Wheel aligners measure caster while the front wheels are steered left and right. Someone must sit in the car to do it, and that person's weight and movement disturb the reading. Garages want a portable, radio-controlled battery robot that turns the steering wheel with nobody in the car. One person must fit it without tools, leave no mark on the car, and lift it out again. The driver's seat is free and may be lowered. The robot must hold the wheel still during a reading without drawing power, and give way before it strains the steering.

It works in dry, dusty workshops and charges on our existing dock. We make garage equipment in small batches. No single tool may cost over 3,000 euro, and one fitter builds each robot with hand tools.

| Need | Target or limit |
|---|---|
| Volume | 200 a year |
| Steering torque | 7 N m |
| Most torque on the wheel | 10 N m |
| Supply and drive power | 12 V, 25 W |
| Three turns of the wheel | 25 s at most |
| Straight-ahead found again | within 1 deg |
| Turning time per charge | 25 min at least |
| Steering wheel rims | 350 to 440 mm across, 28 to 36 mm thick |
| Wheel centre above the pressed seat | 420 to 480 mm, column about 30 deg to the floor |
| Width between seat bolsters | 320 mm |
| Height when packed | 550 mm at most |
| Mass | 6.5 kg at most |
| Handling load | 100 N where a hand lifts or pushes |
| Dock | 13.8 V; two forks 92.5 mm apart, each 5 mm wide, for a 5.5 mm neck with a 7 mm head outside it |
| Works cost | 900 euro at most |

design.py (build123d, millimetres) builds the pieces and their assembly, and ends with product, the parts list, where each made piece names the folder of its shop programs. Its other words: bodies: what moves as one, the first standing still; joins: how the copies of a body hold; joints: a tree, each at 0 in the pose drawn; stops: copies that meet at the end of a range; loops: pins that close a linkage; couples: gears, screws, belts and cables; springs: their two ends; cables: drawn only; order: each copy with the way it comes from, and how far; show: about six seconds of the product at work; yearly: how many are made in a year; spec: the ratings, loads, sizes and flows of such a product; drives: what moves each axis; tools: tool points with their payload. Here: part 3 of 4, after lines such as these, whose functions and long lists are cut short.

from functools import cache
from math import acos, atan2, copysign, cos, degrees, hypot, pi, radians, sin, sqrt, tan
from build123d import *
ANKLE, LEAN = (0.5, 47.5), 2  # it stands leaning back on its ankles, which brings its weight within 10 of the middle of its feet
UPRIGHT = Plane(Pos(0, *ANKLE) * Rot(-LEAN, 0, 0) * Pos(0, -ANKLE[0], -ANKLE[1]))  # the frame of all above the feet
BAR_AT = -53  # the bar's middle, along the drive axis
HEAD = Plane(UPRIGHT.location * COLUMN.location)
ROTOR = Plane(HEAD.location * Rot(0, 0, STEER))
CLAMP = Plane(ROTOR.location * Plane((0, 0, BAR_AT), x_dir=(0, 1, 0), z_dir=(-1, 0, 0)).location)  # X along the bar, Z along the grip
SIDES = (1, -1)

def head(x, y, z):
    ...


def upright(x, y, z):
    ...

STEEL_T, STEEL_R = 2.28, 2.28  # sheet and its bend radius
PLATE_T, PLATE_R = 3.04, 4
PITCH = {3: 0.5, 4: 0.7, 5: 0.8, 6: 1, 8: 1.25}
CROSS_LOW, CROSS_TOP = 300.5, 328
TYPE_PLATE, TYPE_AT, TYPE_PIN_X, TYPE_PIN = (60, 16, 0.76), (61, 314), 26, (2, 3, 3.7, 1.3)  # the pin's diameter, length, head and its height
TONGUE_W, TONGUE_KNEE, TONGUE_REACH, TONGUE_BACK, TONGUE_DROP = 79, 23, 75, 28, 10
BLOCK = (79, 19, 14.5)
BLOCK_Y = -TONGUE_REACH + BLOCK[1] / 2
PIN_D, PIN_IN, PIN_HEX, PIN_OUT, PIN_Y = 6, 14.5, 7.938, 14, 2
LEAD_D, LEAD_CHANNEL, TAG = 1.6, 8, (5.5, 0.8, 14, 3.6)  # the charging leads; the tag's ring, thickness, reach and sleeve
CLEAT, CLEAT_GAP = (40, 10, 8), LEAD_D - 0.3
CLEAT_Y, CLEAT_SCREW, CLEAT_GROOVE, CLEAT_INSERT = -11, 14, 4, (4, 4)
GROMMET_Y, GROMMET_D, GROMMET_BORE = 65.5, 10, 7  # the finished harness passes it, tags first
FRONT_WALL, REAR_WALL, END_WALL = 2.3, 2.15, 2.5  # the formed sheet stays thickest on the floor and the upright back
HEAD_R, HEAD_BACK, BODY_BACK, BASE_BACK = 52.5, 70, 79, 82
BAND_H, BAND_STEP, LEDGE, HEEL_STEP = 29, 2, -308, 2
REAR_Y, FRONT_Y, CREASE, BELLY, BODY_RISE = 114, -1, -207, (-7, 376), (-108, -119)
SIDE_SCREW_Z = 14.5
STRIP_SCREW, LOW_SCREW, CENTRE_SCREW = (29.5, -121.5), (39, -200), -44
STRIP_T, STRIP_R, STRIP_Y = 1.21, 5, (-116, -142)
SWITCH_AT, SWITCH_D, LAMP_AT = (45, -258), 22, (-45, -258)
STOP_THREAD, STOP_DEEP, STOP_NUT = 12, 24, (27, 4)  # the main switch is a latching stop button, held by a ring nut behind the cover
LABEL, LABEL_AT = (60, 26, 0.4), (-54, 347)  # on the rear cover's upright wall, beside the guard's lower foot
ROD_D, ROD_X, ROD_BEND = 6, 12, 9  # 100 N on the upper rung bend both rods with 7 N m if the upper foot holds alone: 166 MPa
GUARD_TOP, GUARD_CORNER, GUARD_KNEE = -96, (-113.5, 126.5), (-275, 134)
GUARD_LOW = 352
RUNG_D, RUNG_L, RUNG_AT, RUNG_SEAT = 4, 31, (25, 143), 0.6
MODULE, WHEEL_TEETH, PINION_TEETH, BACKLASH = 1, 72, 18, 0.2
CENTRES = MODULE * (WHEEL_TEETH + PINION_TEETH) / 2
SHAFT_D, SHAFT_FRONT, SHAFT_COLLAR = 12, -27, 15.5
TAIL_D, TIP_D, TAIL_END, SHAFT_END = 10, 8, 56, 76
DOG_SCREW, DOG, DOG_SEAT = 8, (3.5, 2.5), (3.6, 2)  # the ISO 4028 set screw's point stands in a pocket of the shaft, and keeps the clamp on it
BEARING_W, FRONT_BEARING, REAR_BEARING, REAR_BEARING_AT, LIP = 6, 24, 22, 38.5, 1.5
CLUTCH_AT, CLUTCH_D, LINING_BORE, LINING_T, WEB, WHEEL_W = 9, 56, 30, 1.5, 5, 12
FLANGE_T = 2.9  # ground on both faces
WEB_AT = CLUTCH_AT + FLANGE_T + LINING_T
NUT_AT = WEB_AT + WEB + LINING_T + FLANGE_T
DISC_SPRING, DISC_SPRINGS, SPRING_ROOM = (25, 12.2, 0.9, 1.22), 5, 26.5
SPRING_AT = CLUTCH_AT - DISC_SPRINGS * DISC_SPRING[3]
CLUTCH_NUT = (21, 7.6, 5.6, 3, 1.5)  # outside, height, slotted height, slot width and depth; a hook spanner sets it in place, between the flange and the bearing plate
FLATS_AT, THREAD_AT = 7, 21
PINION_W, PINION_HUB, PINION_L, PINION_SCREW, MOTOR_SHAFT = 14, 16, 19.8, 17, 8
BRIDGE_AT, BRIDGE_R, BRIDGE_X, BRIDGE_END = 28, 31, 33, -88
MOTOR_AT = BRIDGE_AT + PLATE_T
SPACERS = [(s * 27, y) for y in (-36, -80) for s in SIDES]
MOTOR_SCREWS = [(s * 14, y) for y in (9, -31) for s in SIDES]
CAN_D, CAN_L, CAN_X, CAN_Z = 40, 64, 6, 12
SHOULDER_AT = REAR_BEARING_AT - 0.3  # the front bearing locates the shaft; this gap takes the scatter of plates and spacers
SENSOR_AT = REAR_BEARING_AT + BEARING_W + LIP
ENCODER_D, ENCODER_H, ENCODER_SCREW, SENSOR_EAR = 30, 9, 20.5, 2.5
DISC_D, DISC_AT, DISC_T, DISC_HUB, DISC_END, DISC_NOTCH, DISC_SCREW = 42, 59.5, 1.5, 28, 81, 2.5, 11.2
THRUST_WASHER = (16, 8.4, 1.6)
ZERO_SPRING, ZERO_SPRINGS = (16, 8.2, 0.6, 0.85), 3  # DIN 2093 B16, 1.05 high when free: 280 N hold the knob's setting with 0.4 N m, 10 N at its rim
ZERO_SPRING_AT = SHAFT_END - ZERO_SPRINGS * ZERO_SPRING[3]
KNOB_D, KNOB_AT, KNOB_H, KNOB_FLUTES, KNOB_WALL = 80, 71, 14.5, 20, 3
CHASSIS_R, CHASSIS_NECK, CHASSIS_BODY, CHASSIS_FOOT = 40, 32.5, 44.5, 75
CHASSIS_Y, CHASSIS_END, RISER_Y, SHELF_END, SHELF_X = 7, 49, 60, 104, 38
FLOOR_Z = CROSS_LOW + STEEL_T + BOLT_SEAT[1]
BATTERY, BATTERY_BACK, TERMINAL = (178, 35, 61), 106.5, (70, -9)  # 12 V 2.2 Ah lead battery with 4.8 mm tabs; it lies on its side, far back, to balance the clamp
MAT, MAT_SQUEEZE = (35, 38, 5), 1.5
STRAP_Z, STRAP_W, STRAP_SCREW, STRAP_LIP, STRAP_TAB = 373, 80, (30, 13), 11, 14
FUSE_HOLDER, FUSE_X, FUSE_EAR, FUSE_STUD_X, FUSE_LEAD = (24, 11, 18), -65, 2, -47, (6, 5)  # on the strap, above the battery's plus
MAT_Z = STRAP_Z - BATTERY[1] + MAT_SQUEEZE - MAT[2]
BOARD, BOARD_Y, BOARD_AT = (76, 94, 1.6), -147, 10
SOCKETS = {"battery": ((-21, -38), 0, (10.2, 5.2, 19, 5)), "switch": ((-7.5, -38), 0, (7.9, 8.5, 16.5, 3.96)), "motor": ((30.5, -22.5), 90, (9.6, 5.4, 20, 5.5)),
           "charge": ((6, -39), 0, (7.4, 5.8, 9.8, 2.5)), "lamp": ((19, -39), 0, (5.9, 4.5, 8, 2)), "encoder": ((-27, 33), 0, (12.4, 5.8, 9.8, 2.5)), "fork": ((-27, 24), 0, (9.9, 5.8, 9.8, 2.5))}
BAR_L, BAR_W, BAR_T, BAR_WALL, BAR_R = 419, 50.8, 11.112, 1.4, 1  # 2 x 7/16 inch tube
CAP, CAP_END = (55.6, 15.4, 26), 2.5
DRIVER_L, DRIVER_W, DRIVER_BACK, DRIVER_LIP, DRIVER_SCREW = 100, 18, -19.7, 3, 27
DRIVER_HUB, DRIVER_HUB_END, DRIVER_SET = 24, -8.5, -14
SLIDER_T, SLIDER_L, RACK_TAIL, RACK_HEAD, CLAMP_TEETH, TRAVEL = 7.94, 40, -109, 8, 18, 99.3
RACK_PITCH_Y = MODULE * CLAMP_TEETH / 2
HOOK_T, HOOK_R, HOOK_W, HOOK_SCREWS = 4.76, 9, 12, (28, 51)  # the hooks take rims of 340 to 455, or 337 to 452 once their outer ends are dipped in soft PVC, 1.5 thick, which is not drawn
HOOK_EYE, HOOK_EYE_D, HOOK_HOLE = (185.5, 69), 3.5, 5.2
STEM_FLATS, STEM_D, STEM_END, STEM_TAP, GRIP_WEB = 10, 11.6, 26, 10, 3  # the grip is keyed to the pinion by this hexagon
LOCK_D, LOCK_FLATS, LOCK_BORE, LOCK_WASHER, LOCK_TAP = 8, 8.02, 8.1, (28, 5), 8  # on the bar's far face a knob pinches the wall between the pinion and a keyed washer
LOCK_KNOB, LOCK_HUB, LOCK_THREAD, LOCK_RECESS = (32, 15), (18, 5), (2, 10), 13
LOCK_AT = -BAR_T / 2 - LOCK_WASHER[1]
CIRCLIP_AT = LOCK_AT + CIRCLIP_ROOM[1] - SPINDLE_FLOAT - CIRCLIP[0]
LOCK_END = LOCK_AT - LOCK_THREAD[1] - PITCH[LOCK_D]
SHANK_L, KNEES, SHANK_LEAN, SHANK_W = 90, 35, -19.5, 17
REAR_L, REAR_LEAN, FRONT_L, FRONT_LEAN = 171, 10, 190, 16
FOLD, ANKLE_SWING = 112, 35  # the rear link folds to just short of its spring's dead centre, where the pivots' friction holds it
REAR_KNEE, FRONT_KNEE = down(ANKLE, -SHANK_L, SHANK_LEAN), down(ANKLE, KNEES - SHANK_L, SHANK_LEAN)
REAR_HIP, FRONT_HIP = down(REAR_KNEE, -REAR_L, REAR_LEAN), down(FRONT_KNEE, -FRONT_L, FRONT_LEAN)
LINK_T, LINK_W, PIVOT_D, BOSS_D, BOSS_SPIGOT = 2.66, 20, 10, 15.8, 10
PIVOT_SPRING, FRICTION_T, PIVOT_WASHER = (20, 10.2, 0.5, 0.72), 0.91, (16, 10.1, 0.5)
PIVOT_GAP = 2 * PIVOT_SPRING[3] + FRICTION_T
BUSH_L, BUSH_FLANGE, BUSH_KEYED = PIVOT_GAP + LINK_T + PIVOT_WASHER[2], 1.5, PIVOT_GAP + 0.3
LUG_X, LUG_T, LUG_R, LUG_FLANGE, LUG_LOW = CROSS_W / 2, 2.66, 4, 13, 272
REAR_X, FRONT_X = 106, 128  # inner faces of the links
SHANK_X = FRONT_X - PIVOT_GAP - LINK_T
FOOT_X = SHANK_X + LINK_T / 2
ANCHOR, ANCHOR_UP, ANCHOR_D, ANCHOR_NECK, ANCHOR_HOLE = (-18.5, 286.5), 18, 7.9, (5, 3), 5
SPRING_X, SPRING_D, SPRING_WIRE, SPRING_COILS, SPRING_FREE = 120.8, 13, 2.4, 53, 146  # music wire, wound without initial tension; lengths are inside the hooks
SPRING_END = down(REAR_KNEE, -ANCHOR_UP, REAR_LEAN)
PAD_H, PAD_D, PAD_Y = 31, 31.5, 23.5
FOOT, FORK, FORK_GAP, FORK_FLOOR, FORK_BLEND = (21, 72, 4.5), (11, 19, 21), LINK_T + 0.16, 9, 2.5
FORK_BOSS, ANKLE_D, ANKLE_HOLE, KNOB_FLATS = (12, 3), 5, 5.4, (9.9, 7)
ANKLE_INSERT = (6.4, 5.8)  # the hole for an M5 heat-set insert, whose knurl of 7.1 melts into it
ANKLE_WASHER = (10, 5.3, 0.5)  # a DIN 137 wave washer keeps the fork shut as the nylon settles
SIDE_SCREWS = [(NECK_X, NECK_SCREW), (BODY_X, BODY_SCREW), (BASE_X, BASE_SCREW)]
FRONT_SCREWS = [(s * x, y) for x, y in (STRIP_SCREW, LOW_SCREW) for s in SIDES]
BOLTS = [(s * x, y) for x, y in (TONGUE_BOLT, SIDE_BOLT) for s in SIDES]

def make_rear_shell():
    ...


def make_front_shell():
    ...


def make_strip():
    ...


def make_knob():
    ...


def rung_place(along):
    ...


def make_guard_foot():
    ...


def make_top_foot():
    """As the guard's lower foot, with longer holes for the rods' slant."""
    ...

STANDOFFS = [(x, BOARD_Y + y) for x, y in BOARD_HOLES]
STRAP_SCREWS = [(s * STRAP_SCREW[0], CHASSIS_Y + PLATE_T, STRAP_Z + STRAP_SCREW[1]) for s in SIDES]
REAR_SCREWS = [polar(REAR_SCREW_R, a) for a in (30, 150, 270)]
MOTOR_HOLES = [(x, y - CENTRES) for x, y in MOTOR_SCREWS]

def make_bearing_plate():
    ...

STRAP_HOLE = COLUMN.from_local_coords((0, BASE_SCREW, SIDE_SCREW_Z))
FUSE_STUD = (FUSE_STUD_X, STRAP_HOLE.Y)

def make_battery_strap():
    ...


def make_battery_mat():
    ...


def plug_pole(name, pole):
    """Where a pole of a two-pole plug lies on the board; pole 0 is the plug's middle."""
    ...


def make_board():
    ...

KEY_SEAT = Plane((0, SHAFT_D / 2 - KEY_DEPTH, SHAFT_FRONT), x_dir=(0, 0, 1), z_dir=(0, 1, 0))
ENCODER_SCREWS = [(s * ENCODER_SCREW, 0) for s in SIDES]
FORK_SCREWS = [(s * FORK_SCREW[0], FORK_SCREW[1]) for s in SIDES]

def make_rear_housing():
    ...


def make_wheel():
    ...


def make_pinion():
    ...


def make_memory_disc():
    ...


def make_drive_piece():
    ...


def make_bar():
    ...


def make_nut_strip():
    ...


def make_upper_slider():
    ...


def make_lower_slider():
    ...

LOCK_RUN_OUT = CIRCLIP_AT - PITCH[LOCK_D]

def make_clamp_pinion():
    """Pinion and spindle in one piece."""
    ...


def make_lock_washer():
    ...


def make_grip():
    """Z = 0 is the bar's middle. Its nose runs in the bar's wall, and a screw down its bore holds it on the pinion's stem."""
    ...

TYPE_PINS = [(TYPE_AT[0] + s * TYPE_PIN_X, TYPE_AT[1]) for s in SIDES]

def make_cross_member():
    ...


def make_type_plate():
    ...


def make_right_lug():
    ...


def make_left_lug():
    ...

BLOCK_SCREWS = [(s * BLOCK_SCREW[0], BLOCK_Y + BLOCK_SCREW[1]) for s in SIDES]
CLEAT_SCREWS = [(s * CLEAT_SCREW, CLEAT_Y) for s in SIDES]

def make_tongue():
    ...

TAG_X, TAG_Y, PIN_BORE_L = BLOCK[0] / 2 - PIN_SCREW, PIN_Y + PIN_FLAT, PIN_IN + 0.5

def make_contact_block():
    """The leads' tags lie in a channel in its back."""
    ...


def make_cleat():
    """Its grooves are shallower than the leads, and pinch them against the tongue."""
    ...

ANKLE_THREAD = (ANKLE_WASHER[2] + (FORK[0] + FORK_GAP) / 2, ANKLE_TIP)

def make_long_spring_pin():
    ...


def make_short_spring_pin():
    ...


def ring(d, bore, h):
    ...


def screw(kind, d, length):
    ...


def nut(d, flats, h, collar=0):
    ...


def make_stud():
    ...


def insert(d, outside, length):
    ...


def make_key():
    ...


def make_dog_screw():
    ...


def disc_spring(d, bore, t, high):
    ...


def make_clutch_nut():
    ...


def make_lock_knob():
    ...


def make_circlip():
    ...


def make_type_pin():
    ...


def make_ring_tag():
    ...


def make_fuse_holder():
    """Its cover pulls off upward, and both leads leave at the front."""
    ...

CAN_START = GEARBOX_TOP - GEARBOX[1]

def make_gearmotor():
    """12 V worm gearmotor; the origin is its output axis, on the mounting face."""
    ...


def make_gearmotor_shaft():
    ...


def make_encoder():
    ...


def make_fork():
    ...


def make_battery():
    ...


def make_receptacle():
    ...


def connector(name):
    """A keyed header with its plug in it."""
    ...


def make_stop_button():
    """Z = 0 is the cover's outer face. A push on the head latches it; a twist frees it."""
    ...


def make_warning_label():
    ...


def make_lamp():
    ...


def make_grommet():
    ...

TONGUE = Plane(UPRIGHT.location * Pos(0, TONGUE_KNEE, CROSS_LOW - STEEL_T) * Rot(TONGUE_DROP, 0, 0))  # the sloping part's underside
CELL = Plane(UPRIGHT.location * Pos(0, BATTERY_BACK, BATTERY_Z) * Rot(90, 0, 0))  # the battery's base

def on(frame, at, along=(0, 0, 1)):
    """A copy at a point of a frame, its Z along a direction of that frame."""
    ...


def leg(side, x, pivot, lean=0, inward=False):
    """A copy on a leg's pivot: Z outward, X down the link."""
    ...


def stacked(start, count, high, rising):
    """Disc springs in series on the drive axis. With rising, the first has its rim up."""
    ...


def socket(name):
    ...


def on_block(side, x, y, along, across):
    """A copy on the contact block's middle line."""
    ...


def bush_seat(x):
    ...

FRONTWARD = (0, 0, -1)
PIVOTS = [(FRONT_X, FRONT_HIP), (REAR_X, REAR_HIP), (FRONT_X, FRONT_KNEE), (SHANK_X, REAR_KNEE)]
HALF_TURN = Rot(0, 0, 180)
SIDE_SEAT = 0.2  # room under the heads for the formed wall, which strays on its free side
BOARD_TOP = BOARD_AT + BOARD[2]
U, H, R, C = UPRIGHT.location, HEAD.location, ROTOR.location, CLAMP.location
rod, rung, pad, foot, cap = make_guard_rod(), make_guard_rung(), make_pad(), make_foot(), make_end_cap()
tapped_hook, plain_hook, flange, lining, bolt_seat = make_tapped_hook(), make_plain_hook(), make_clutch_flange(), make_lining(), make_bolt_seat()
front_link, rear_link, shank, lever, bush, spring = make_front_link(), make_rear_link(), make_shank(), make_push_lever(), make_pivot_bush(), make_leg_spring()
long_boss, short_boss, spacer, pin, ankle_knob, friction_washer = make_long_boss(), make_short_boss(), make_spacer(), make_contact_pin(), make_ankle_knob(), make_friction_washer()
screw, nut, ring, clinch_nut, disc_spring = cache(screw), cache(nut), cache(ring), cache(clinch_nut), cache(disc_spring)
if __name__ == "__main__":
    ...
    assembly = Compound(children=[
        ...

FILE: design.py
        *[R * Pos(0, 0, z) * flange for z in (CLUTCH_AT, NUT_AT - FLANGE_T)],  # Clutch flange
        *[H * Pos(0, 0, z) * lining for z in (WEB_AT - LINING_T, WEB_AT + WEB)],  # Lining
        H * Pos(0, 0, WEB_AT + WEB / 2) * make_wheel(),  # Wheel-1
        *[place * disc_spring(*DISC_SPRING) for place in stacked(SPRING_AT, DISC_SPRINGS, DISC_SPRING[3], True)],  # Disc spring
        H * Pos(0, 0, NUT_AT) * make_clutch_nut(),  # Clutch nut-1
        *[H * Pos(*c, PLATE_T) * spacer for c in SPACERS],  # Spacer
        H * Pos(0, 0, BRIDGE_AT) * make_bearing_plate(),  # Bearing plate-1
        *[H * Pos(*c, MOTOR_AT) * screw("pan", 4, 10) for c in SPACERS],  # Plate screw
        H * make_rear_housing(),  # Rear housing-1
        H * Pos(0, 0, REAR_BEARING_AT) * ring(REAR_BEARING, TAIL_D + 3.9, BEARING_W),  # Rear bearing outer ring-1
        H * Pos(0, 0, REAR_BEARING_AT) * ring(TAIL_D + 3.8, TAIL_D, BEARING_W),  # Rear bearing inner ring-1
        *[on(HEAD, (*c, BRIDGE_AT), FRONTWARD) * screw("cap", 4, 10) for c in REAR_SCREWS + MOTOR_HOLES],  # Drive screw
        H * Pos(0, -CENTRES, MOTOR_AT) * make_gearmotor(),  # Gearmotor-1
        H * Pos(0, -CENTRES, MOTOR_AT) * make_gearmotor_shaft(),  # Gearmotor shaft-1
        H * Pos(0, -CENTRES, CLUTCH_AT) * make_pinion(),  # Pinion-1
        on(HEAD, (PINION_HUB / 2, -CENTRES, CLUTCH_AT + PINION_SCREW), (1, 0, 0)) * screw("set", 4, 5),  # Pinion set screw-1
        H * Pos(0, 0, SENSOR_AT) * make_encoder(),  # Encoder-1
        H * Pos(0, 0, SENSOR_AT + 0.5) * ring(16, TAIL_D, ENCODER_H - 1),  # Encoder hub-1
        H * Pos(0, 0, SENSOR_AT) * make_fork(),  # Zero sensor-1
        *[H * Pos(*c, SENSOR_AT + SENSOR_EAR) * screw("pan", 3, 8) for c in ENCODER_SCREWS + FORK_SCREWS],  # Sensor screw
        H * Pos(0, 0, TAIL_END) * ring(*THRUST_WASHER),  # Thrust washer-1
        H * make_memory_disc(),  # Memory disc-1
        *[place * disc_spring(*ZERO_SPRING) for place in stacked(ZERO_SPRING_AT, ZERO_SPRINGS, ZERO_SPRING[3], False)],  # Zero spring
        H * Pos(0, 0, SHAFT_END) * ring(15, 5.3, 1.2),  # Wide washer M5-1
        H * Pos(0, 0, SHAFT_END + 1.2) * screw("button", 5, 8),  # Button screw M5x8-1
        H * Pos(0, 0, KNOB_AT) * make_knob(),  # Knob-1
        *[H * Pos(s * DISC_SCREW, 0, KNOB_AT + KNOB_H - 2.5) * screw("pan", 3, 10) for s in SIDES],  # Knob screw
        H * Pos(0, BOARD_Y, BOARD_AT) * make_board(),  # Control board-1
        *[H * Pos(*c, BOARD_TOP) * screw("pan", 3, 6) for c in STANDOFFS],  # Board screw
        socket("battery") * connector("battery"),  # Battery connector-1
        socket("switch") * connector("switch"),  # Switch connector-1
        socket("motor") * connector("motor"),  # Motor connector-1
        socket("charge") * connector("charge"),  # Charge connector-1
        socket("lamp") * connector("lamp"),  # Lamp connector-1
        socket("encoder") * connector("encoder"),  # Encoder connector-1
        socket("fork") * connector("fork"),  # Sensor connector-1
        *[U * Pos(s * (SHELF_X + CHASSIS_FOOT) / 2, SHELF_END - MAT[1] / 2 - 1, MAT_Z) * make_battery_mat() for s in SIDES],  # Battery mat
        CELL.location * make_battery(),  # Battery-1
        *[CELL.location * Pos(s * TERMINAL[0], TERMINAL[1], BATTERY[2] + 0.5) * make_receptacle() for s in SIDES],  # Battery receptacle
        U * Pos(0, 0, STRAP_Z) * make_battery_strap(),  # Battery strap-1
        U * Pos(*FUSE_STUD, STRAP_Z) * make_stud(),  # Fuse stud-1
        U * Pos(FUSE_X, STRAP_HOLE.Y, STRAP_Z + STEEL_T) * make_fuse_holder(),  # Fuse holder-1
        U * Pos(*FUSE_STUD, STRAP_Z + STEEL_T + FUSE_EAR) * nut(4, 7, 3.2, 1.8),  # Fuse nut-1
        *[on(UPRIGHT, (x, y + STEEL_T, z), (0, 1, 0)) * screw("pan", 4, 8) for x, y, z in STRAP_SCREWS],  # Strap screw
        H * make_front_shell(),  # Front shell-1
        H * Pos(0, 0, -FRONT_WALL - STRIP_T) * make_strip(),  # Strip-1
        *[on(HEAD, (*c, -FRONT_WALL - STRIP_T * (c[1] == STRIP_SCREW[1])), FRONTWARD) * screw("pan", 3, 8) for c in FRONT_SCREWS],  # Front screw
        on(HEAD, (0, CENTRE_SCREW, -FRONT_WALL), FRONTWARD) * screw("button", 4, 8),  # Centre screw-1
        U * Pos(0, GROMMET_Y, CROSS_LOW) * make_grommet(),  # Grommet-1
        H * make_rear_shell(),  # Rear shell-1
        *[on(HEAD, (s * (x + SIDE_SEAT), y, SIDE_SCREW_Z), (s, 0, 0)) * screw("pan", 4, 12) for x, y in SIDE_SCREWS for s in SIDES],  # Shell screw
        H * Pos(*SWITCH_AT, BASE_BACK) * make_stop_button(),  # Stop button-1
        on(HEAD, (*SWITCH_AT, BASE_BACK - REAR_WALL), FRONTWARD) * ring(STOP_NUT[0], SWITCH_D, STOP_NUT[1]),  # Stop nut-1
        U * Plane((LABEL_AT[0], REAR_Y + BAND_STEP, LABEL_AT[1]), x_dir=(1, 0, 0), z_dir=(0, 1, 0)).location * make_warning_label(),  # Warning label-1
        H * Pos(*LAMP_AT, BASE_BACK - REAR_WALL - 1) * make_lamp(),  # Zero lamp-1
        *[H * Pos(s * ROD_X, 0, 0) * rod for s in SIDES],  # Guard rod
        *[on(HEAD, rung_place(along), (1, 0, 0)) * rung for along in RUNG_AT],  # Guard rung
        H * Pos(0, GUARD_TOP, HEAD_BACK) * make_top_foot(),  # Upper guard foot-1
        U * Plane((0, REAR_Y + BAND_STEP, GUARD_LOW), x_dir=(1, 0, 0), z_dir=(0, 1, 0)).location * make_guard_foot(),  # Lower guard foot-1
        on(HEAD, (0, GUARD_TOP, HEAD_BACK - REAR_WALL), FRONTWARD) * ring(12, 4.3, 1),  # Guard washer-1
        on(HEAD, (0, GUARD_TOP, HEAD_BACK - REAR_WALL - 1), FRONTWARD) * screw("button", 4, 8),  # Guard screw-1
        on(UPRIGHT, (0, REAR_Y + BAND_STEP - END_WALL, GUARD_LOW), (0, -1, 0)) * ring(12, 4.3, 1),  # Guard washer-2
        on(UPRIGHT, (0, REAR_Y + BAND_STEP - END_WALL - 1, GUARD_LOW), (0, -1, 0)) * screw("button", 4, 8),  # Guard screw-2
        U * Plane((0, 0, CROSS_TOP), x_dir=(1, 0, 0), z_dir=(0, 1, 0)).location * make_cross_member(),  # Cross member-1
        *[U * Pos(*c, CROSS_LOW + STEEL_T) * bolt_seat for c in BOLTS],  # Bolt seat
        U * Plane.XZ.location * Pos(*TYPE_AT) * make_type_plate(),  # Type plate-1
        *[U * Plane.XZ.location * Pos(*c, TYPE_PLATE[2]) * make_type_pin() for c in TYPE_PINS],  # Type plate pin
        U * Plane((LUG_X, 0, 0), x_dir=(0, 1, 0), z_dir=(1, 0, 0)).location * make_right_lug(),  # Right lug-1
        U * Plane((-LUG_X, 0, 0), x_dir=(0, -1, 0), z_dir=(-1, 0, 0)).location * make_left_lug(),  # Left lug-1
        *[leg(s, LUG_X, FRONT_HIP) * long_boss for s in SIDES],  # Long boss
        *[leg(s, LUG_X, REAR_HIP) * short_boss for s in SIDES],  # Short boss
        U * Pos(0, TONGUE_KNEE, CROSS_LOW - STEEL_T) * make_tongue(),  # Tongue-1
        *[on(UPRIGHT, (*c, CROSS_LOW - STEEL_T), FRONTWARD) * screw("button", 5, 12) for c in BOLTS[:2]],  # Button screw M5x12
        *[on(UPRIGHT, (*c, CROSS_LOW), FRONTWARD) * screw("button", 5, 10) for c in BOLTS[2:]],  # Button screw M5x10
        TONGUE.location * Pos(0, BLOCK_Y, -BLOCK[2] / 2) * make_contact_block(),  # Contact block-1
        *[on(TONGUE, (*c, STEEL_T)) * screw("button", 5, 14) for c in BLOCK_SCREWS],  # Block screw
        *[on_block(s, BLOCK[0] / 2, PIN_Y, (s, 0, 0), (0, 0, -s)) * pin for s in SIDES],  # Contact pin
        *[on_block(s, TAG_X, TAG_Y, (0, 1, 0), (-s, 0, 0)) * make_ring_tag() for s in SIDES],  # Ring tag
        *[on_block(s, TAG_X, TAG_Y + TAG[1], (0, 1, 0), (-s, 0, 0)) * screw("pan", 3, 8) for s in SIDES],  # Tag screw
        TONGUE.location * Pos(0, CLEAT_Y, 0) * make_cleat(),  # Lead cleat-1
        *[on(TONGUE, (*c, -CLEAT[2]), FRONTWARD) * insert(3, *CLEAT_INSERT) for c in CLEAT_SCREWS],  # Cleat insert
        *[on(TONGUE, (*c, STEEL_T)) * screw("flat", 3, 10) for c in CLEAT_SCREWS],  # Cleat screw
        R * KEY_SEAT.location * make_key(),  # Key-1
        R * make_drive_piece(),  # Drive piece-1
        on(ROTOR, (SHAFT_D / 2 - DOG_SEAT[1] + DOG_SCREW, 0, DRIVER_SET), (1, 0, 0)) * make_dog_screw(),  # Hub set screw-1
        *[R * Pos(0, s * DRIVER_SCREW, DRIVER_BACK) * screw("button", 5, 14) for s in SIDES],  # Bar screw
        C * make_bar(),  # Bar-1
        C * Plane((0, BAR_WALL - BAR_W / 2, 0), x_dir=(1, 0, 0), z_dir=(0, 1, 0)).location * make_nut_strip(),  # Nut strip-1
        *[C * Plane((s * (BAR_L / 2 + CAP_END - CAP[2]), 0, 0), x_dir=(0, 1, 0), z_dir=(s, 0, 0)).location * cap for s in SIDES],  # End cap
        C * make_upper_slider(),  # Upper slider-1
        C * HALF_TURN * make_lower_slider(),  # Lower slider-1
        *[C * turn * Pos(0, 0, SLIDER_T / 2) * tapped_hook for turn in (Rot(0, 0, 0), Rot(0, 180, 0))],  # Tapped hook
        *[C * turn * Pos(0, 0, SLIDER_T / 2) * plain_hook for turn in (Rot(180, 0, 0), HALF_TURN)],  # Plain hook
        *[C * turn * Pos(x, 0, SLIDER_T / 2 + HOOK_T) * screw("button", 5, 18) for turn in (Rot(180, 0, 0), HALF_TURN) for x in HOOK_SCREWS],  # Hook screw
        C * make_clamp_pinion(),  # Clamp pinion-1
        C * Pos(0, 0, LOCK_AT) * make_lock_washer(),  # Lock washer-1
        C * Pos(0, 0, CIRCLIP_AT) * make_circlip(),  # Spindle circlip-1
        on(CLAMP, (0, 0, LOCK_AT), FRONTWARD) * make_lock_knob(),  # Lock knob-1
        on(CLAMP, (0, 0, LOCK_END), FRONTWARD) * ring(12, 4.3, 1),  # Wide washer M4-1
        on(CLAMP, (0, 0, LOCK_END - 1), FRONTWARD) * screw("button", 4, 8),  # Lock screw-1
        C * make_grip(),  # Grip-1
        C * Pos(0, 0, STEM_END + GRIP_WEB) * ring(10, 5.3, 1),  # Grip washer-1
        C * Pos(0, 0, STEM_END + GRIP_WEB + 1) * screw("button", 5, 12),  # Grip screw-1
        *[leg(s, FRONT_X, FRONT_HIP, FRONT_LEAN) * front_link for s in SIDES],  # Front link
        *[leg(s, REAR_X, REAR_HIP, REAR_LEAN) * rear_link for s in SIDES],  # Rear link
        *[leg(s, SHANK_X, REAR_KNEE, SHANK_LEAN) * shank for s in SIDES],  # Shank

        *[leg(s, REAR_X, REAR_KNEE, REAR_LEAN) * lever for s in SIDES],  # Push lever
        *[leg(s, x - back, pivot, inward=inward) * disc_spring(*PIVOT_SPRING) for back, inward in ((PIVOT_GAP, False), (FRICTION_T, True)) for x, pivot in PIVOTS for s in SIDES],  # Pivot spring
        *[leg(s, x - FRICTION_T, pivot) * friction_washer for x, pivot in PIVOTS for s in SIDES],  # Friction washer
        *[leg(s, x + LINK_T, pivot) * ring(*PIVOT_WASHER) for x, pivot in PIVOTS for s in SIDES],  # Pivot washer
        *[leg(s, bush_seat(x), pivot) * bush for x, pivot in PIVOTS for s in SIDES],  # Pivot bush
        *[leg(s, bush_seat(FRONT_X) + BUSH_FLANGE, pivot) * screw("button", 6, 18) for pivot in (FRONT_HIP, FRONT_KNEE) for s in SIDES],  # Front pivot screw
        *[leg(s, bush_seat(REAR_X) + BUSH_FLANGE, REAR_HIP) * screw("button", 6, 14) for s in SIDES],  # Rear hip screw
        *[leg(s, bush_seat(SHANK_X) + BUSH_FLANGE, REAR_KNEE) * screw("button", 6, 30) for s in SIDES],  # Rear knee screw
        *[leg(s, x, pivot, inward=True) * nut(6, 10, 5.2, 1.8) for x, pivot in ((SHANK_X, FRONT_KNEE), (REAR_X, REAR_KNEE)) for s in SIDES],  # Knee nut
        *[leg(s, LUG_X, ANCHOR) * make_long_spring_pin() for s in SIDES],  # Long spring pin
        *[leg(s, REAR_X, SPRING_END) * make_short_spring_pin() for s in SIDES],  # Short spring pin
        *[on(UPRIGHT, (s * SPRING_X, *ANCHOR), (0, SPRING_END[0] - ANCHOR[0], SPRING_END[1] - ANCHOR[1])) * Pos(0, 0, -ANCHOR_NECK[0] / 2) * spring for s in SIDES],  # Leg spring
        *[Pos(s * FOOT_X, ANKLE[0], PAD_H) * Rot(0, 0, 90 - 90 * s) * foot for s in SIDES],  # Foot
        *[leg(s, FOOT_X + FORK[0] / 2 + FORK_BOSS[1], ANKLE) * insert(ANKLE_D, *ANKLE_INSERT) for s in SIDES],  # Ankle insert
        *[leg(s, FOOT_X - FORK[0] / 2 - ANKLE_WASHER[2], ANKLE) * ring(*ANKLE_WASHER) for s in SIDES],  # Ankle washer
        *[leg(s, FOOT_X - FORK[0] / 2 - ANKLE_WASHER[2], ANKLE) * ankle_knob for s in SIDES],  # Ankle knob
        *[Pos(s * FOOT_X, ANKLE[0] + t * PAD_Y, 0) * pad for s in SIDES for t in SIDES],  # Pad
    ])


# ================================================================ product
def made(folder, material, finish, **more):
    return {"folder": folder, "material": material, "finish": finish, **more}


def thread(male, d, start, end, pitch=None):
    return {"male": male, "d": d, "pitch": pitch or PITCH[d], "from": list(start), "to": list(end)}


ALUMINIUM, SHEET_ALUMINIUM, STEEL, BAR_STEEL, ACETAL = "aluminium 6061-T6", "aluminium 5052-H32", "mild steel S235", "free-cutting steel 11SMnPb30", "acetal (POM)"
STRONG_STEEL = "structural steel S355"
RED, BLACK, ZINC = "#d8281a", "#2b2c2e", "zinc steel"
GEARMOTOR = "DC motor 12 V 25 W with self-locking worm gear 75:1, 40 rpm, 2.2 N m"
ENCODER = "hollow-shaft incremental encoder with 10 mm clamp collar, 1024 pulses, 3.3 V"
PIECES = {
    "Chassis": made("chassis", SHEET_ALUMINIUM, "aluminium"),
    "Bearing plate": made("bearing_plate", SHEET_ALUMINIUM, "aluminium"),
    "Spacer": made("spacer", ALUMINIUM, "aluminium"),
    "Front housing": made("front_housing", ALUMINIUM, f"{BLACK} anodised aluminium"),
    "Rear housing": made("rear_housing", ALUMINIUM, "aluminium"),
    "Output shaft": made("output_shaft", "steel C45", "blackened steel", threads=[thread(True, SHAFT_D, (0, 0, THREAD_AT), (0, 0, SHOULDER_AT), 1)]),
    "Clutch flange": made("clutch_flange", STRONG_STEEL, "steel"),
    "Lining": made("lining", "phenolic laminate", "#5a4632 plastic"),  # asbestos-free organic clutch facing, phenolic-bonded, with a friction of 0.3 to 0.4 dry on ground steel
    "Wheel": made("wheel", ACETAL, "white plastic"),
    "Pinion": made("pinion", "steel C45", "blackened steel"),
    "Memory disc": made("memory_disc", ACETAL, "black plastic"),
    "Knob": made("knob", "PA12", f"{RED} plastic"),
    "Control board": made("control_board", "FR4", "green"),
    "Battery mat": made("battery_mat", "foam", "black foam"),
    "Battery strap": made("battery_strap", SHEET_ALUMINIUM, "aluminium"),
    "Front shell": made("front_shell", "ABS", f"{BLACK} plastic"),
    "Rear shell": made("rear_shell", "ABS", f"{BLACK} plastic"),
    "Strip": made("strip", SHEET_ALUMINIUM, "#77797a paint"),
    "Guard rod": made("guard_rod", STEEL, "black paint"),
    "Guard rung": made("guard_rung", STEEL, "black paint"),
    "Upper guard foot": made("upper_guard_foot", STEEL, "black paint"),
    "Lower guard foot": made("lower_guard_foot", STEEL, "black paint"),
    "Cross member": made("cross_member", STRONG_STEEL, ZINC),
    "Right lug": made("right_lug", STRONG_STEEL, ZINC),
    "Left lug": made("left_lug", STRONG_STEEL, ZINC),
    "Long boss": made("long_boss", STEEL, ZINC),
    "Short boss": made("short_boss", STEEL, ZINC),
    "Tongue": made("tongue", SHEET_ALUMINIUM, "black paint"),
    "Contact block": made("contact_block", ACETAL, f"{RED} plastic"),
    "Contact pin": made("contact_pin", "brass C360", "brass"),
    "Lead cleat": made("lead_cleat", "PA12", "black plastic"),
    "Drive piece": made("drive_piece", ALUMINIUM, f"{RED} anodised aluminium"),
    "Bar": made("bar", "aluminium 6063-T6", "#2b2c8c paint"),
    "Nut strip": made("nut_strip", STEEL, ZINC),
    "End cap": made("end_cap", "PA12", "#e6d230 plastic"),
    "Upper slider": made("upper_slider", ALUMINIUM, f"{BLACK} anodised aluminium"),
    "Lower slider": made("lower_slider", ALUMINIUM, f"{BLACK} anodised aluminium"),
    "Tapped hook": made("tapped_hook", STRONG_STEEL, "#55585a paint"),
    "Plain hook": made("plain_hook", STRONG_STEEL, "#55585a paint"),
    "Clamp pinion": made("clamp_pinion", BAR_STEEL, "blackened steel", threads=[thread(True, LOCK_D, (0, 0, LOCK_END), (0, 0, LOCK_RUN_OUT))]),
    "Lock washer": made("lock_washer", STEEL, ZINC),
    "Grip": made("grip", "PA12", f"{BLACK} plastic"),
    "Front link": made("front_link", STRONG_STEEL, ZINC),
    "Rear link": made("rear_link", STRONG_STEEL, ZINC),
    "Shank": made("shank", STRONG_STEEL, ZINC),
    "Push lever": made("push_lever", ALUMINIUM, f"{RED} anodised aluminium"),
    "Pivot bush": made("pivot_bush", BAR_STEEL, ZINC),
    "Friction washer": made("friction_washer", "phosphor bronze", "bronze"),
    "Long spring pin": made("long_spring_pin", STEEL, ZINC),
    "Short spring pin": made("short_spring_pin", STEEL, ZINC),
    "Leg spring": made("leg_spring", "spring steel", "steel"),
    "Foot": made("foot", "PA12", f"{RED} plastic"),
    "Ankle knob": made("ankle_knob", ALUMINIUM, f"{RED} anodised aluminium", threads=[thread(True, ANKLE_D, *((0, 0, z) for z in ANKLE_THREAD))]),
    "Pad": made("pad", "rubber NBR", "#3a3c38 rubber"),
    "Bolt seat": made("bolt_seat", STEEL, ZINC),
    "Type plate": made("type_plate", SHEET_ALUMINIUM, "aluminium"),
    "Gearmotor": {"bought": GEARMOTOR, "finish": "zinc steel", "material": "steel", "grams": 460, "threads": [thread(False, 4, (*c, 0), (*c, 9)) for c in MOTOR_SCREWS]},
    "Gearmotor shaft": {"bought": GEARMOTOR, "finish": "steel", "material": "steel", "grams": 18},
    "Encoder": {"bought": ENCODER, "finish": "black plastic", "material": "PC", "grams": 14},
    "Encoder hub": {"bought": ENCODER, "finish": "aluminium", "material": "aluminium", "grams": 3},
    "Zero sensor": {"bought": "slotted optical switch 3.3 V with plug", "finish": "black plastic", "material": "PC", "grams": 3},
    "Battery": {"bought": "sealed lead battery 12 V 2.2 Ah, 178 x 35 x 61", "finish": "dark grey plastic", "material": "ABS", "grams": 900},
    "Battery receptacle": {"bought": "insulated push-on receptacle 4.8 x 0.8", "finish": "red plastic", "material": "brass", "grams": 1},
    "Fuse holder": {"bought": "in-line fuse holder with ear, cover and 10 A blade fuse", "finish": "black plastic", "material": "PA6", "grams": 8},
    "Ring tag": {"bought": "insulated ring tag M3", "finish": "red plastic", "material": "brass", "grams": 0.6},
    "Battery connector": {"bought": "XT30 2-pole header with keyed plug, 15 A", "finish": "yellow plastic", "material": "PA6", "grams": 2},
    "Switch connector": {"bought": "JST VH 2-pole header with keyed plug, 10 A", "finish": "white plastic", "material": "PA6", "grams": 2},
    "Motor connector": {"bought": "Mini-Fit Jr 2-pole header with keyed plug, 9 A", "finish": "white plastic", "material": "PA6", "grams": 2},
    "Charge connector": {"bought": "JST XH 2-pole header with keyed plug, 3 A", "finish": "white plastic", "material": "PA6", "grams": 1},
    "Lamp connector": {"bought": "JST PH 2-pole header with keyed plug, 2 A", "finish": "white plastic", "material": "PA6", "grams": 0.5},
    "Encoder connector": {"bought": "JST XH 4-pole header with keyed plug", "finish": "white plastic", "material": "PA6", "grams": 1},
    "Sensor connector": {"bought": "JST XH 3-pole header with keyed plug", "finish": "white plastic", "material": "PA6", "grams": 1},
    "Stop button": {"bought": "latching stop button 22 mm, twist to release, opening contact 12 V DC 10 A", "finish": f"{RED} plastic", "material": "PA6", "grams": 25, "threads": [thread(True, SWITCH_D, (0, 0, -STOP_THREAD), (0, 0, 0), 1.5)]},
    "Stop nut": {"bought": "ring nut M22 x 1.5 of the stop button", "finish": "black plastic", "material": "PA6", "grams": 2, "threads": [thread(False, SWITCH_D, (0, 0, 0), (0, 0, STOP_NUT[1]), 1.5)]},
    "Warning label": {"bought": "printed self-adhesive label 60 x 26: dock it or lay it down, never leave it standing", "finish": "yellow plastic", "material": "PC", "grams": 0.7},
    "Zero lamp": {"bought": "LED 5", "finish": "green plastic"},
    "Grommet": {"bought": "rubber grommet 7 x 10", "finish": "black rubber", "material": "rubber", "grams": 0.6},
    "Disc spring": {"bought": "disc spring DIN 2093 B25, 25 x 12.2 x 0.9, free height 1.6", "finish": "blackened steel", "material": "spring steel", "grams": 2.6},
    "Pivot spring": {"bought": "disc spring DIN 2093 C20, 20 x 10.2 x 0.5, free height 1.15", "finish": "steel", "material": "spring steel", "grams": 0.9},
    "Pivot washer": {"bought": "PTFE thrust washer 10 x 16 x 0.5", "finish": "grey plastic", "material": "PTFE", "grams": 0.13},
    "Spindle circlip": {"bought": "circlip DIN 471 8 x 0.8", "finish": "blackened steel", "material": "spring steel", "grams": 0.2, "flexible": True},
    "Zero spring": {"bought": "disc spring DIN 2093 B16, 16 x 8.2 x 0.6, free height 1.05", "finish": "blackened steel", "material": "spring steel", "grams": 0.7},
    "Clutch nut": {"bought": "self-locking slotted nut GUK M12 x 1", "finish": ZINC, "material": "steel", "grams": 11, "threads": [thread(False, SHAFT_D, (0, 0, 0), (0, 0, CLUTCH_NUT[1]), 1)]},
    "Lock knob": {"bought": "star knob 32 with through bush M8", "finish": "black plastic", "material": "PA6", "grams": 13, "threads": [thread(False, LOCK_D, *((0, 0, z) for z in LOCK_THREAD))]},
    "Hub set screw": {"bought": "set screw with dog point ISO 4028 M5 x 8", "finish": "blackened steel", "material": "steel", "grams": 0.8, "threads": [thread(True, 5, (0, 0, 0), (0, 0, DOG[1] - DOG_SCREW))]},
    "Ankle insert": {"bought": "knurled brass heat-set insert M5 x 5.8, for a hole of 6.4", "finish": "brass", "material": "brass", "grams": 0.8, "threads": [thread(False, ANKLE_D, (0, 0, 0), (0, 0, -ANKLE_INSERT[1]))]},
    "Type plate pin": {"bought": "round-head grooved pin ISO 8746 2 x 3", "finish": "brass", "material": "brass", "grams": 0.2},
    "Key": {"bought": "parallel key DIN 6885 AB 4 x 4 x 18", "finish": "steel", "material": "steel C45", "grams": 2.2},
    "Wide washer M5": {"bought": "wide washer ISO 7093 M5", "finish": ZINC, "material": "steel", "grams": 1.4},
    **{name: {"bought": "wide washer ISO 7093 M4", "finish": ZINC, "material": "steel", "grams": 0.8} for name in ("Wide washer M4", "Guard washer")},
    "Centre screw": {"bought": "ISO7380 M4x8", "finish": "blackened steel"},
    **{name: {"bought": size, **({"finish": ZINC} if size.startswith("ISO") else {})} for name, size in {
        "Clinch nut M3": "CLINCH M3", "Clinch nut M4": "CLINCH M4", "Clinch nut M5": "CLINCH M5", "Clinch stud": "STUD M4x12", "Fuse stud": "STUD M4x12", "Fuse nut": "ISO10511 M4", "Standoff": "STANDOFF M3x10",
        "Front bearing outer ring": "BEARING 6901 2RS", "Front bearing inner ring": "BEARING 6901 2RS", "Rear bearing outer ring": "BEARING 6900 2RS", "Rear bearing inner ring": "BEARING 6900 2RS",
        "Housing screw": "ISO10642 M3x8", "Thrust washer": "ISO7089 M8", "Plate screw": "ISO7045 M4x10", "Drive screw": "ISO4762 M4x10", "Pinion set screw": "ISO4026 M4x5",
        "Sensor screw": "ISO7045 M3x8", "Knob screw": "ISO7045 M3x10", "Board screw": "ISO7045 M3x6", "Strap screw": "ISO7045 M4x8",
        "Front screw": "ISO7045 M3x8", "Shell screw": "ISO7045 M4x12", "Button screw M5x8": "ISO7380 M5x8", "Button screw M5x10": "ISO7380 M5x10", "Button screw M5x12": "ISO7380 M5x12",
        "Cleat screw": "ISO10642 M3x10", "Tag screw": "ISO7045 M3x8", "Bar screw": "ISO7380 M5x14", "Block screw": "ISO7380 M5x14", "Hook screw": "ISO7380 M5x18", "Lock screw": "ISO7380 M4x8", "Grip washer": "ISO7089 M5", "Grip screw": "ISO7380 M5x12", "Guard screw": "ISO7380 M4x8",
        "Front pivot screw": "ISO7380 M6x18", "Rear hip screw": "ISO7380 M6x14", "Rear knee screw": "ISO7380 M6x30", "Knee nut": "ISO7040 M6",
        "Ankle washer": "DIN137 M5", "Cleat insert": "INSERT M3x4"}.items()},
}


def copies(name, *numbers):
    return [f"{name}-{n}" for n in numbers]


def first(name, count):
    return copies(name, *range(1, count + 1))


def xyz(v):
    return [round(c, 4) for c in Vector(*v)]


def way(frame, x, y, z):
    return frame.x_dir * x + frame.y_dir * y + frame.z_dir * z


def put(names, origin=None, travel=30, path=None):
    step = {"put": [names] if isinstance(names, str) else names}
    return step | ({"path": [xyz(p) for p in path]} if path else {"from": xyz(origin), "travel": travel} if origin is not None else {})


def group(name, steps, origin, travel=30, path=None):
    return [{"group": name, "steps": steps}, put(f"@{name}", origin, travel, path)]


def hinge(name, parent, child, at, axis, **more):
    return {"name": name, "type": "hinge", "on": parent, "moves": child, "at": xyz(at), "axis": xyz(axis), **more}


def lead(d, colour, *points):
    """A lead in the housing; each point is (place, direction) in the housing's frame."""
    return {"d": d, "finish": f"{colour} plastic", "through": [["frame", xyz(head(*at)), xyz(way(HEAD, *along).normalized())] for at, along in points]}


def housed(frame, at, along):
    """A point and a direction of another frame, in the housing's."""
    return tuple(HEAD.to_local_coords(frame.from_local_coords(at))), tuple(way(frame, *along).dot(a) for a in (HEAD.x_dir, HEAD.y_dir, HEAD.z_dir))


def plug_top(name, pole=0):
    x, y = plug_pole(name, pole)
    return (x, BOARD_Y + y, BOARD_TOP + SOCKETS[name][2][2]), (0, 0, 1)


def fuse_end(side, heading):
    return housed(UPRIGHT, (FUSE_X + side * FUSE_LEAD[0], STRAP_HOLE.Y - FUSE_HOLDER[1] / 2 - 2, STRAP_Z + STEEL_T + FUSE_LEAD[1]), (0, heading, 0))


def battery_end(side):
    return housed(CELL, (side * TERMINAL[0], TERMINAL[1], BATTERY[2] + 14.5), (0, 0, -1))


UP, DOWN, BEHIND, RIGHT, BACK, FORWARD, PLUMB = UPRIGHT.z_dir, -UPRIGHT.z_dir, UPRIGHT.y_dir, UPRIGHT.x_dir, HEAD.z_dir, -HEAD.z_dir, Vector(0, 0, -1)
ALONG_BAR, GRIP_WAY = CLAMP.x_dir, CLAMP.z_dir
RACK_RATIO = radians(RACK_PITCH_Y)
LEGS = (("right", 1, 1), ("left", -1, 2))  # name, side, number of its copies
ANKLE_RANGE = [SHANK_LEAN - LEAN - ANKLE_SWING, SHANK_LEAN - LEAN + ANKLE_SWING]
CONNECTORS = [f"{name} connector-1" for name in ("Battery", "Switch", "Motor", "Charge", "Lamp", "Encoder", "Sensor")]
POLES = ((1, "red"), (-1, "black"))


def pivot_set(n, k):
    """What stands still on a leg's pivot k, from the bush's flange inward."""
    return [f"{name}-{n + 2 * k}" for name in ("Pivot bush", "Pivot washer", "Friction washer")] + copies("Pivot spring", n + 2 * (k + len(PIVOTS)), n + 2 * k)


def leg_order(side, n):
    out, one = RIGHT * side, lambda name, k=0: f"{name}-{n + 2 * k}"

    def bushed(link, pivots, *more):
        """The link is laid on its bushes, and takes the friction washers and springs on its back."""
        bushes, washers, *behind = zip(*(pivot_set(n, k) for k in pivots))
        return group(f"{link.lower()} {n}", [put(one(link)), *more, put(list(washers), out, 8), put(list(bushes), out, 12), *(put(list(c), -out, 8) for c in behind)], out, 25)

    shoe = [put(one("Foot")), put(one("Ankle insert"), out, 8), put(copies("Pad", 2 * n - 1, 2 * n), PLUMB, 30)]
    return [
        *bushed("Rear link", [1], put(one("Short spring pin"), out, 8)), put(one("Rear hip screw"), out, 35),
        put(one("Leg spring"), out, 25), put(one("Push lever"), out, 45),
        *bushed("Shank", [3]), put(one("Rear knee screw"), out, 35), put(one("Knee nut", 1), -out, 15),
        *bushed("Front link", [0, 2]), put([one("Front pivot screw"), one("Front pivot screw", 1)], out, 25), put(one("Knee nut"), -out, 15),
        *group(f"foot {n}", shoe, PLUMB, 25), *group(f"ankle knob {n}", [put(one("Ankle knob")), put(one("Ankle washer"), out, 20)], -out, 20)]


product = {
    "name": "Steering wheel robot for caster sweeps",
    "yearly": 200,
    "pieces": PIECES,
    "bodies": {
        "frame": [],
        # The wheel, linings and rotor turn as one until the clutch slips at 9 N m
        "rotor": ["Output shaft-1", "Front bearing inner ring-1", "Rear bearing inner ring-1", *first("Clutch flange", 2), *first("Lining", 2), "Wheel-1", *first("Disc spring", DISC_SPRINGS), "Clutch nut-1",
                  "Encoder hub-1", "Thrust washer-1", *first("Zero spring", ZERO_SPRINGS), "Wide washer M5-1", "Button screw M5x8-1", "Key-1", "Drive piece-1", "Hub set screw-1", *first("Bar screw", 2),
                  "Bar-1", "Nut strip-1", *first("End cap", 2)],
        "motor shaft": ["Gearmotor shaft-1", "Pinion-1", "Pinion set screw-1"],
        "memory": ["Memory disc-1", "Knob-1", *first("Knob screw", 2)],
        "spindle": ["Clamp pinion-1", "Grip-1", "Grip washer-1", "Grip screw-1", "Lock washer-1", "Spindle circlip-1", "Wide washer M4-1", "Lock screw-1"],
        "lock knob": ["Lock knob-1"],
        "upper hooks": ["Upper slider-1", "Tapped hook-1", "Plain hook-1", *copies("Hook screw", 1, 2)],
        "lower hooks": ["Lower slider-1", "Tapped hook-2", "Plain hook-2", *copies("Hook screw", 3, 4)],
        **{f"{name} {part}": members for name, _, n in LEGS for part, members in {
            "rear link": [f"Rear link-{n}", f"Push lever-{n}", *pivot_set(n, 3), f"Rear knee screw-{n}", f"Knee nut-{n + 2}", f"Short spring pin-{n}"],
            "front link": [f"Front link-{n}"],
            "shank": [f"Shank-{n}", *pivot_set(n, 2), f"Front pivot screw-{n + 2}", f"Knee nut-{n}"],
            "foot": [f"Foot-{n}", f"Ankle knob-{n}", f"Ankle washer-{n}", f"Ankle insert-{n}", *copies("Pad", 2 * n - 1, 2 * n)]}.items()},
    },
    "joins": [
        *([c, "Chassis-1", "press"] for c in first("Clinch nut M3", 4) + copies("Clinch nut M4", 1, 2, 3, 4, 5, 8, 9) + first("Clinch nut M5", 4) + first("Clinch stud", 4) + first("Standoff", 4)),
        *([c, "Battery strap-1", "press"] for c in copies("Clinch nut M4", 6, 7) + ["Fuse stud-1"]),
        *([f"{end} bearing outer ring-1", f"{end} housing-1", "press"] for end in ("Front", "Rear")),
        *([c, "Output shaft-1", "press"] for c in ("Front bearing inner ring-1", "Rear bearing inner ring-1")), ["Encoder hub-1", "Output shaft-1", "clamp"],
        *([c, "Control board-1", "solder"] for c in CONNECTORS),  # only the headers; their plugs pull out
        *([c, "Battery-1", "press"] for c in first("Battery receptacle", 2)),  # sprung push-on contacts that pull off by hand
        *([c, "Chassis-1", "glue"] for c in first("Battery mat", 2)),
        ["Warning label-1", "Rear shell-1", "glue"], ["Zero lamp-1", "Rear shell-1", "glue"],
        *([rod, other, "weld"] for rod in first("Guard rod", 2) for other in first("Guard rung", 2) + ["Upper guard foot-1", "Lower guard foot-1"]),
        *([f"{name.title()} lug-1", other, "weld"] for name, _, n in LEGS for other in ("Cross member-1", f"Long boss-{n}", f"Short boss-{n}", f"Long spring pin-{n}")),
        *([f"Short spring pin-{n}", f"Rear link-{n}", "weld"] for *_, n in LEGS),
        *([c, "Cross member-1", "weld"] for c in first("Bolt seat", 4)), *([c, "Cross member-1", "press"] for c in first("Type plate pin", 2)),
        *([c, f"Foot-{n}", "press"] for *_, n in LEGS for c in copies("Pad", 2 * n - 1, 2 * n)),
        *([c, "Bar-1", "snap"] for c in first("End cap", 2)),
        *([c, holder, "press"] for n in (1, 2) for c, holder in ((f"Ankle insert-{n}", f"Foot-{n}"), (f"Cleat insert-{n}", "Lead cleat-1"))),  # knurled inserts, melted in with a hot tip
    ],
    "joints": [
        hinge("steer", "frame", "rotor", HEAD.origin, BACK),
        hinge("motor", "frame", "motor shaft", head(0, -CENTRES, MOTOR_AT), BACK),
        hinge("zero", "rotor", "memory", head(0, 0, DISC_AT), BACK, holds_by=["Zero spring-1", "Memory disc-1"]),
        # The grip turns the pinion both ways: 2 N m draws each slider in with 110 N. The other hand then tightens the knob: 1.5 N m gives 830 N, which holds the pinion with 2.9 N m.
        hinge("clamp", "rotor", "spindle", CLAMP.origin, GRIP_WAY, range=[0, TRAVEL / RACK_RATIO], after={"lock": 360}, holds_by=["Lock washer-1", "Bar-1"]),
        hinge("lock", "spindle", "lock knob", CLAMP.from_local_coords((0, 0, LOCK_AT - LOCK_THREAD[0])), -GRIP_WAY, type="screw", pitch=PITCH[LOCK_D], range=[0, 360], holds_by=["Lock knob-1", "Lock washer-1"]),
        *(hinge(f"{end} slide", "rotor", f"{end} hooks", CLAMP.origin + ALONG_BAR * s * SLIDER_L, ALONG_BAR * s, type="slide", range=[0, TRAVEL]) for end, s in (("upper", 1), ("lower", -1))),
        *(joint for name, s, n in LEGS for joint in (
            hinge(f"{name} hip", "frame", f"{name} rear link", upright(s * REAR_X, *REAR_HIP), RIGHT, range=[0, FOLD], lifted=True, holds_by=[f"Friction washer-{n + 2}", f"Rear link-{n}"]),
            hinge(f"{name} front hip", "frame", f"{name} front link", upright(s * FRONT_X, *FRONT_HIP), RIGHT, holds_by=[f"Friction washer-{n}", f"Front link-{n}"]),
            hinge(f"{name} knee", f"{name} rear link", f"{name} shank", upright(s * SHANK_X, *REAR_KNEE), RIGHT, holds_by=[f"Friction washer-{n + 6}", f"Shank-{n}"]),
            hinge(f"{name} ankle", f"{name} shank", f"{name} foot", (s * FOOT_X, *ANKLE), RIGHT, range=ANKLE_RANGE, lifted=True, holds_by=[f"Foot-{n}", f"Shank-{n}"]))),
    ],
    "stops": [
        {"joint": "lock", "at": 0, "between": ["Lock knob-1", "Lock washer-1"]}, {"joint": "lock", "at": 360, "between": ["Lock knob-1", "Wide washer M4-1"]},
        *({"joint": f"{end} slide", "at": at, "between": [f"Tapped hook-{n}", "Bar-1"]} for end, n in (("upper", 1), ("lower", 2)) for at in (0, TRAVEL)),
        *({"joint": f"{name} hip", "at": at, "between": [f"Rear link-{n}", f"{name.title()} lug-1"]} for name, _, n in LEGS for at in (0, FOLD)),
        *({"joint": f"{name} ankle", "at": at, "between": [f"Foot-{n}", f"Shank-{n}"]} for name, _, n in LEGS for at in ANKLE_RANGE),
    ],
    "loops": [{"between": [f"{name} front link", f"{name} shank"], "at": xyz(upright(s * FRONT_X, *FRONT_KNEE)), "axis": xyz(RIGHT)} for name, s, _ in LEGS],
    "couples": [
        {"follows": "motor", "drive": "steer", "ratio": -WHEEL_TEETH / PINION_TEETH, "between": ["Pinion-1", "Wheel-1"]},
        *({"follows": f"{end} slide", "drive": "clamp", "ratio": RACK_RATIO, "between": [f"{end.title()} slider-1", "Clamp pinion-1"]} for end in ("upper", "lower")),
    ],
    "springs": [{"copy": f"Leg spring-{n}", "from": ["frame", xyz(upright(s * SPRING_X, *ANCHOR))], "to": [f"{name} rear link", xyz(upright(s * SPRING_X, *SPRING_END))]} for name, s, n in LEGS],
    "drives": [{"joint": "steer", "by": ["Gearmotor-1", "Gearmotor shaft-1"], "rated": 8.3, "peak": 9, "speed": 60}],  # 2.2 N m and 40 rpm through 4:1 at 95%; the clutch sets the peak
    "tools": [{"on": "Bar-1", "at": xyz(head(0, 0, BAR_AT - HOOK_EYE[1])), "payload_kg": 0}],  # the column carries the wheel; the only load is the steering torque
    # Rails. 12 V, 10 A: battery, the fuse at its plus, J1, stop button on J2. The button cuts the bridge and the regulator, and so stops the drive.
    #        3.3 V, 0.5 A: step-down converter U3. Charging, 13.8 V, 0.5 A: the dock, contact pins, J4, blocking diode D1, J1, fuse, battery.
    # Gearmotor (2.1 A running, 8.3 A at a start): bridge Q1 to Q4 (14 A) with its drivers U2 and U5, J3, two leads of 1 mm2. It has no brake: the worm locks.
    # Encoder: J6, four cores, to two inputs of U1. Zero sensor: J7, three cores, to an input of U1. Zero lamp: an output of U1, J5, two cores.
    # Tilt sensor U4, on the board, reads how far the housing rolls round the column; U1 adds that to the encoder's angle.
    # U1 is the controller with its radio; the buzzer is on the board. No lead crosses a joint.
    # U1 drives the motor only while the remote's key is held, and halts it when the signal has been lost for 0.1 s.
    # After power-up or a lost signal it waits until the key has been let go.
    "cables": [
        lead(2.2, "red", fuse_end(-1, -1), housed(UPRIGHT, (FUSE_X - FUSE_LEAD[0], 19, STRAP_Z - 12), (0, 0, -1)), battery_end(-1)),
        lead(2.2, "red", plug_top("battery", 1), ((-17, -197, 42), (0, -1, 0)), housed(UPRIGHT, (-55, 24, STRAP_Z + 24), (-0.3, 0, -1)), fuse_end(1, 1)),
        lead(2.2, "black", plug_top("battery", -1), ((-25, -197, 42), (0, -1, 0)), housed(UPRIGHT, (52, 20, STRAP_Z + 22), (0.4, 0, -1)), housed(UPRIGHT, (64, 19, STRAP_Z - 14), (0.2, 0, -1)), battery_end(1)),
        *(lead(2.2, "red", plug_top("switch", s), ((-10 + 2 * s, -205, 48), (-0.4, -1, 0)), ((-42 + 2 * s, -245, 42), (0, -1, 0)), ((0, -270 + 2 * s, 31), (1, 0, 0)), ((32, -261 + 2 * s, 33 + 2 * s), (1, 0.2, 0.3)), ((SWITCH_AT[0] + 3.5 * s, SWITCH_AT[1], BASE_BACK - STOP_DEEP - 7), (0, 0, 1))) for s in SIDES),
        *(lead(2.2, colour, plug_top("motor", s), ((*at, MOTOR_AT + CAN_Z + 2), along), ((CAN_X + s * 13, CAN_START - CENTRES - CAN_L - 5, MOTOR_AT + CAN_Z), (0, 1, 0)))
          for (s, colour), at, along in zip(POLES, ((25, -175), (8, -180)), ((-1, -0.2, 0.2), (-1, 0, 0)))),
        *(lead(LEAD_D, colour, plug_top("charge", s), ((6 + 1.3 * s, -198, 33), (0, -1, 0)), housed(UPRIGHT, (-46, 24 + 1.3 * s, STRAP_Z + 10), (0, 0, -1)), housed(UPRIGHT, (-40, 26 + 1.3 * s, STRAP_Z - 36), (0.3, 0.3, -1)),
               housed(UPRIGHT, (-27 - 1.3 * s, RISER_Y - 8, FLOOR_Z + 18), (0.4, 1, 0)), housed(UPRIGHT, (-12, GROMMET_Y, FLOOR_Z + 16 - 1.3 * s), (1, 0, -0.2)), housed(UPRIGHT, (-1.3 * s, GROMMET_Y, CROSS_LOW - 1), (0, 0, -1)),
               housed(UPRIGHT, (-s * CLEAT_GROOVE, GROMMET_Y - 12, CROSS_LOW - 10), (0, -1, 0)), housed(TONGUE, (-s * CLEAT_GROOVE, CLEAT_Y + 7, -CLEAT_GAP / 2), (0, -1, 0)), housed(TONGUE, (-s * CLEAT_GROOVE, CLEAT_Y - 7, -CLEAT_GAP / 2), (0, -1, 0)),
               housed(TONGUE, (-s * 6, BLOCK_Y + BLOCK[1] / 2 + 5, -BLOCK[2] / 2), (0, -1, 0)), housed(TONGUE, (-s * (TAG_X - TAG[2]), BLOCK_Y + TAG_Y + TAG[3] / 2, -BLOCK[2] / 2), (-s, 0, 0))) for s, colour in POLES),
        *(lead(1.2, colour, plug_top("lamp", s), ((21 + s, -202, 56), (0.2, -1, 0.3)), ((24 + s, -245, 60), (0, -1, 0)), ((-8, -272 - s, 58), (-1, 0, 0)), ((-34, -263 - s, 60 - s), (-1, 0.4, 0.3)), ((LAMP_AT[0] + 1.25 * s, LAMP_AT[1], BASE_BACK - REAR_WALL - 5), (0, 0, 1))) for s, colour in POLES),
        lead(3, "grey", plug_top("encoder"), ((-25, -92, 44), (0, 1, 0.2)), ((-25, -32, SENSOR_AT + 4.5), (0, 1, 0)), ((-13, -18, SENSOR_AT + 4.5), (1, 0, 0))),
        lead(3, "grey", plug_top("fork"), ((-30, -98, 52), (0, 1, 0.2)), ((-30, -34, 56), (0, 1, 0)), ((-33, 14, 53), (0.2, 1, 0)), ((-3.2, DISC_D / 2 + 9.5, SENSOR_AT + 7), (1, 0, 0))),
    ],
    # The set screws, hip screws, hook screws, the four bolts under the cross member, and the screws of grip, lock and shaft go in with medium thread lock.
    # The clutch's and the pivots' friction faces are put together dry. The leads are laid and plugged in before the rear cover closes.
    "order": [
        put("Chassis-1"),
        put(first("Clinch nut M3", 4) + ["Clinch nut M4-1"], BACK, 8), put(copies("Clinch nut M4", 2, 4), RIGHT, 8), put(copies("Clinch nut M4", 3, 5), -RIGHT, 8),
        put(copies("Clinch nut M4", 8, 9), -BEHIND, 8), put(first("Clinch nut M5", 4), UP, 8), put(first("Clinch stud", 4) + first("Standoff", 4), FORWARD, 15),
        *group("front bearing", [put("Front housing-1"), put(["Front bearing outer ring-1", "Front bearing inner ring-1"], BACK, 20)], BACK, 20), put(first("Housing screw", 3), FORWARD, 12),
        put(first("Spacer", 4), BACK, 15),
        *group("clutch", [put("Output shaft-1"), *(put(c, BACK, 75) for c in (*first("Disc spring", DISC_SPRINGS), "Clutch flange-1", "Lining-1", "Wheel-1", "Lining-2", "Clutch flange-2", "Clutch nut-1"))], BACK, 40),
        *group("board", [put("Control board-1"), put(CONNECTORS, BACK, 10)], BACK, 25), put(first("Board screw", 4), BACK, 10),
        *group("drive", [
            put("Bearing plate-1"),
            *group("rear bearing", [put("Rear housing-1"), put(["Rear bearing outer ring-1", "Rear bearing inner ring-1"], FORWARD, 20)], BACK, 10),
            *group("motor", [put(["Gearmotor-1", "Gearmotor shaft-1"]), put("Pinion-1", FORWARD, 25), put("Pinion set screw-1", HEAD.x_dir, 8)], BACK, 30),
            put(first("Drive screw", 7), FORWARD, 14)], BACK, 55),
        put(first("Plate screw", 4), BACK, 15),
        put(["Encoder-1", "Encoder hub-1"], BACK, 35), put(copies("Sensor screw", 1, 2), BACK, 12),
        put("Thrust washer-1", BACK, 25), put("Memory disc-1", BACK, 25), *(put(c, BACK, 10) for c in first("Zero spring", ZERO_SPRINGS)), put("Wide washer M5-1", BACK, 10), put("Button screw M5x8-1", BACK, 15),
        put("Zero sensor-1", HEAD.y_dir, 20), put(copies("Sensor screw", 3, 4), BACK, 12),
        *group("front cover", [put("Front shell-1"), put("Grommet-1", DOWN, 8)], FORWARD, 100), put("Strip-1", FORWARD, 15), put(first("Front screw", 4) + ["Centre screw-1"], FORWARD, 12),
        *group("hips", [put("Cross member-1"), put(first("Bolt seat", 4), UP, 8), *(put(names, RIGHT * s, 15) for name, s, n in LEGS for names in (f"{name.title()} lug-1", [f"Long boss-{n}", f"Short boss-{n}", f"Long spring pin-{n}"])),
                        put("Type plate-1", -BEHIND, 8), put(first("Type plate pin", 2), -BEHIND, 8)], DOWN, 40),
        put(first("Button screw M5x10", 2), DOWN, 15),
        *group("contacts", [put("Tongue-1"), put("Contact block-1", -TONGUE.z_dir, 15), put(first("Block screw", 2), TONGUE.z_dir, 18), put("Contact pin-1", RIGHT, 18), put("Contact pin-2", -RIGHT, 18),
                            put(first("Ring tag", 2), TONGUE.y_dir, 10), put(first("Tag screw", 2), TONGUE.y_dir, 15),
                            *group("cleat", [put("Lead cleat-1"), put(first("Cleat insert", 2), -TONGUE.z_dir, 8)], -TONGUE.z_dir, 15), put(first("Cleat screw", 2), TONGUE.z_dir, 12)], DOWN, 20),
        put(copies("Button screw M5x12", 1, 2), DOWN, 15),
        put(first("Battery mat", 2), UP, 5),
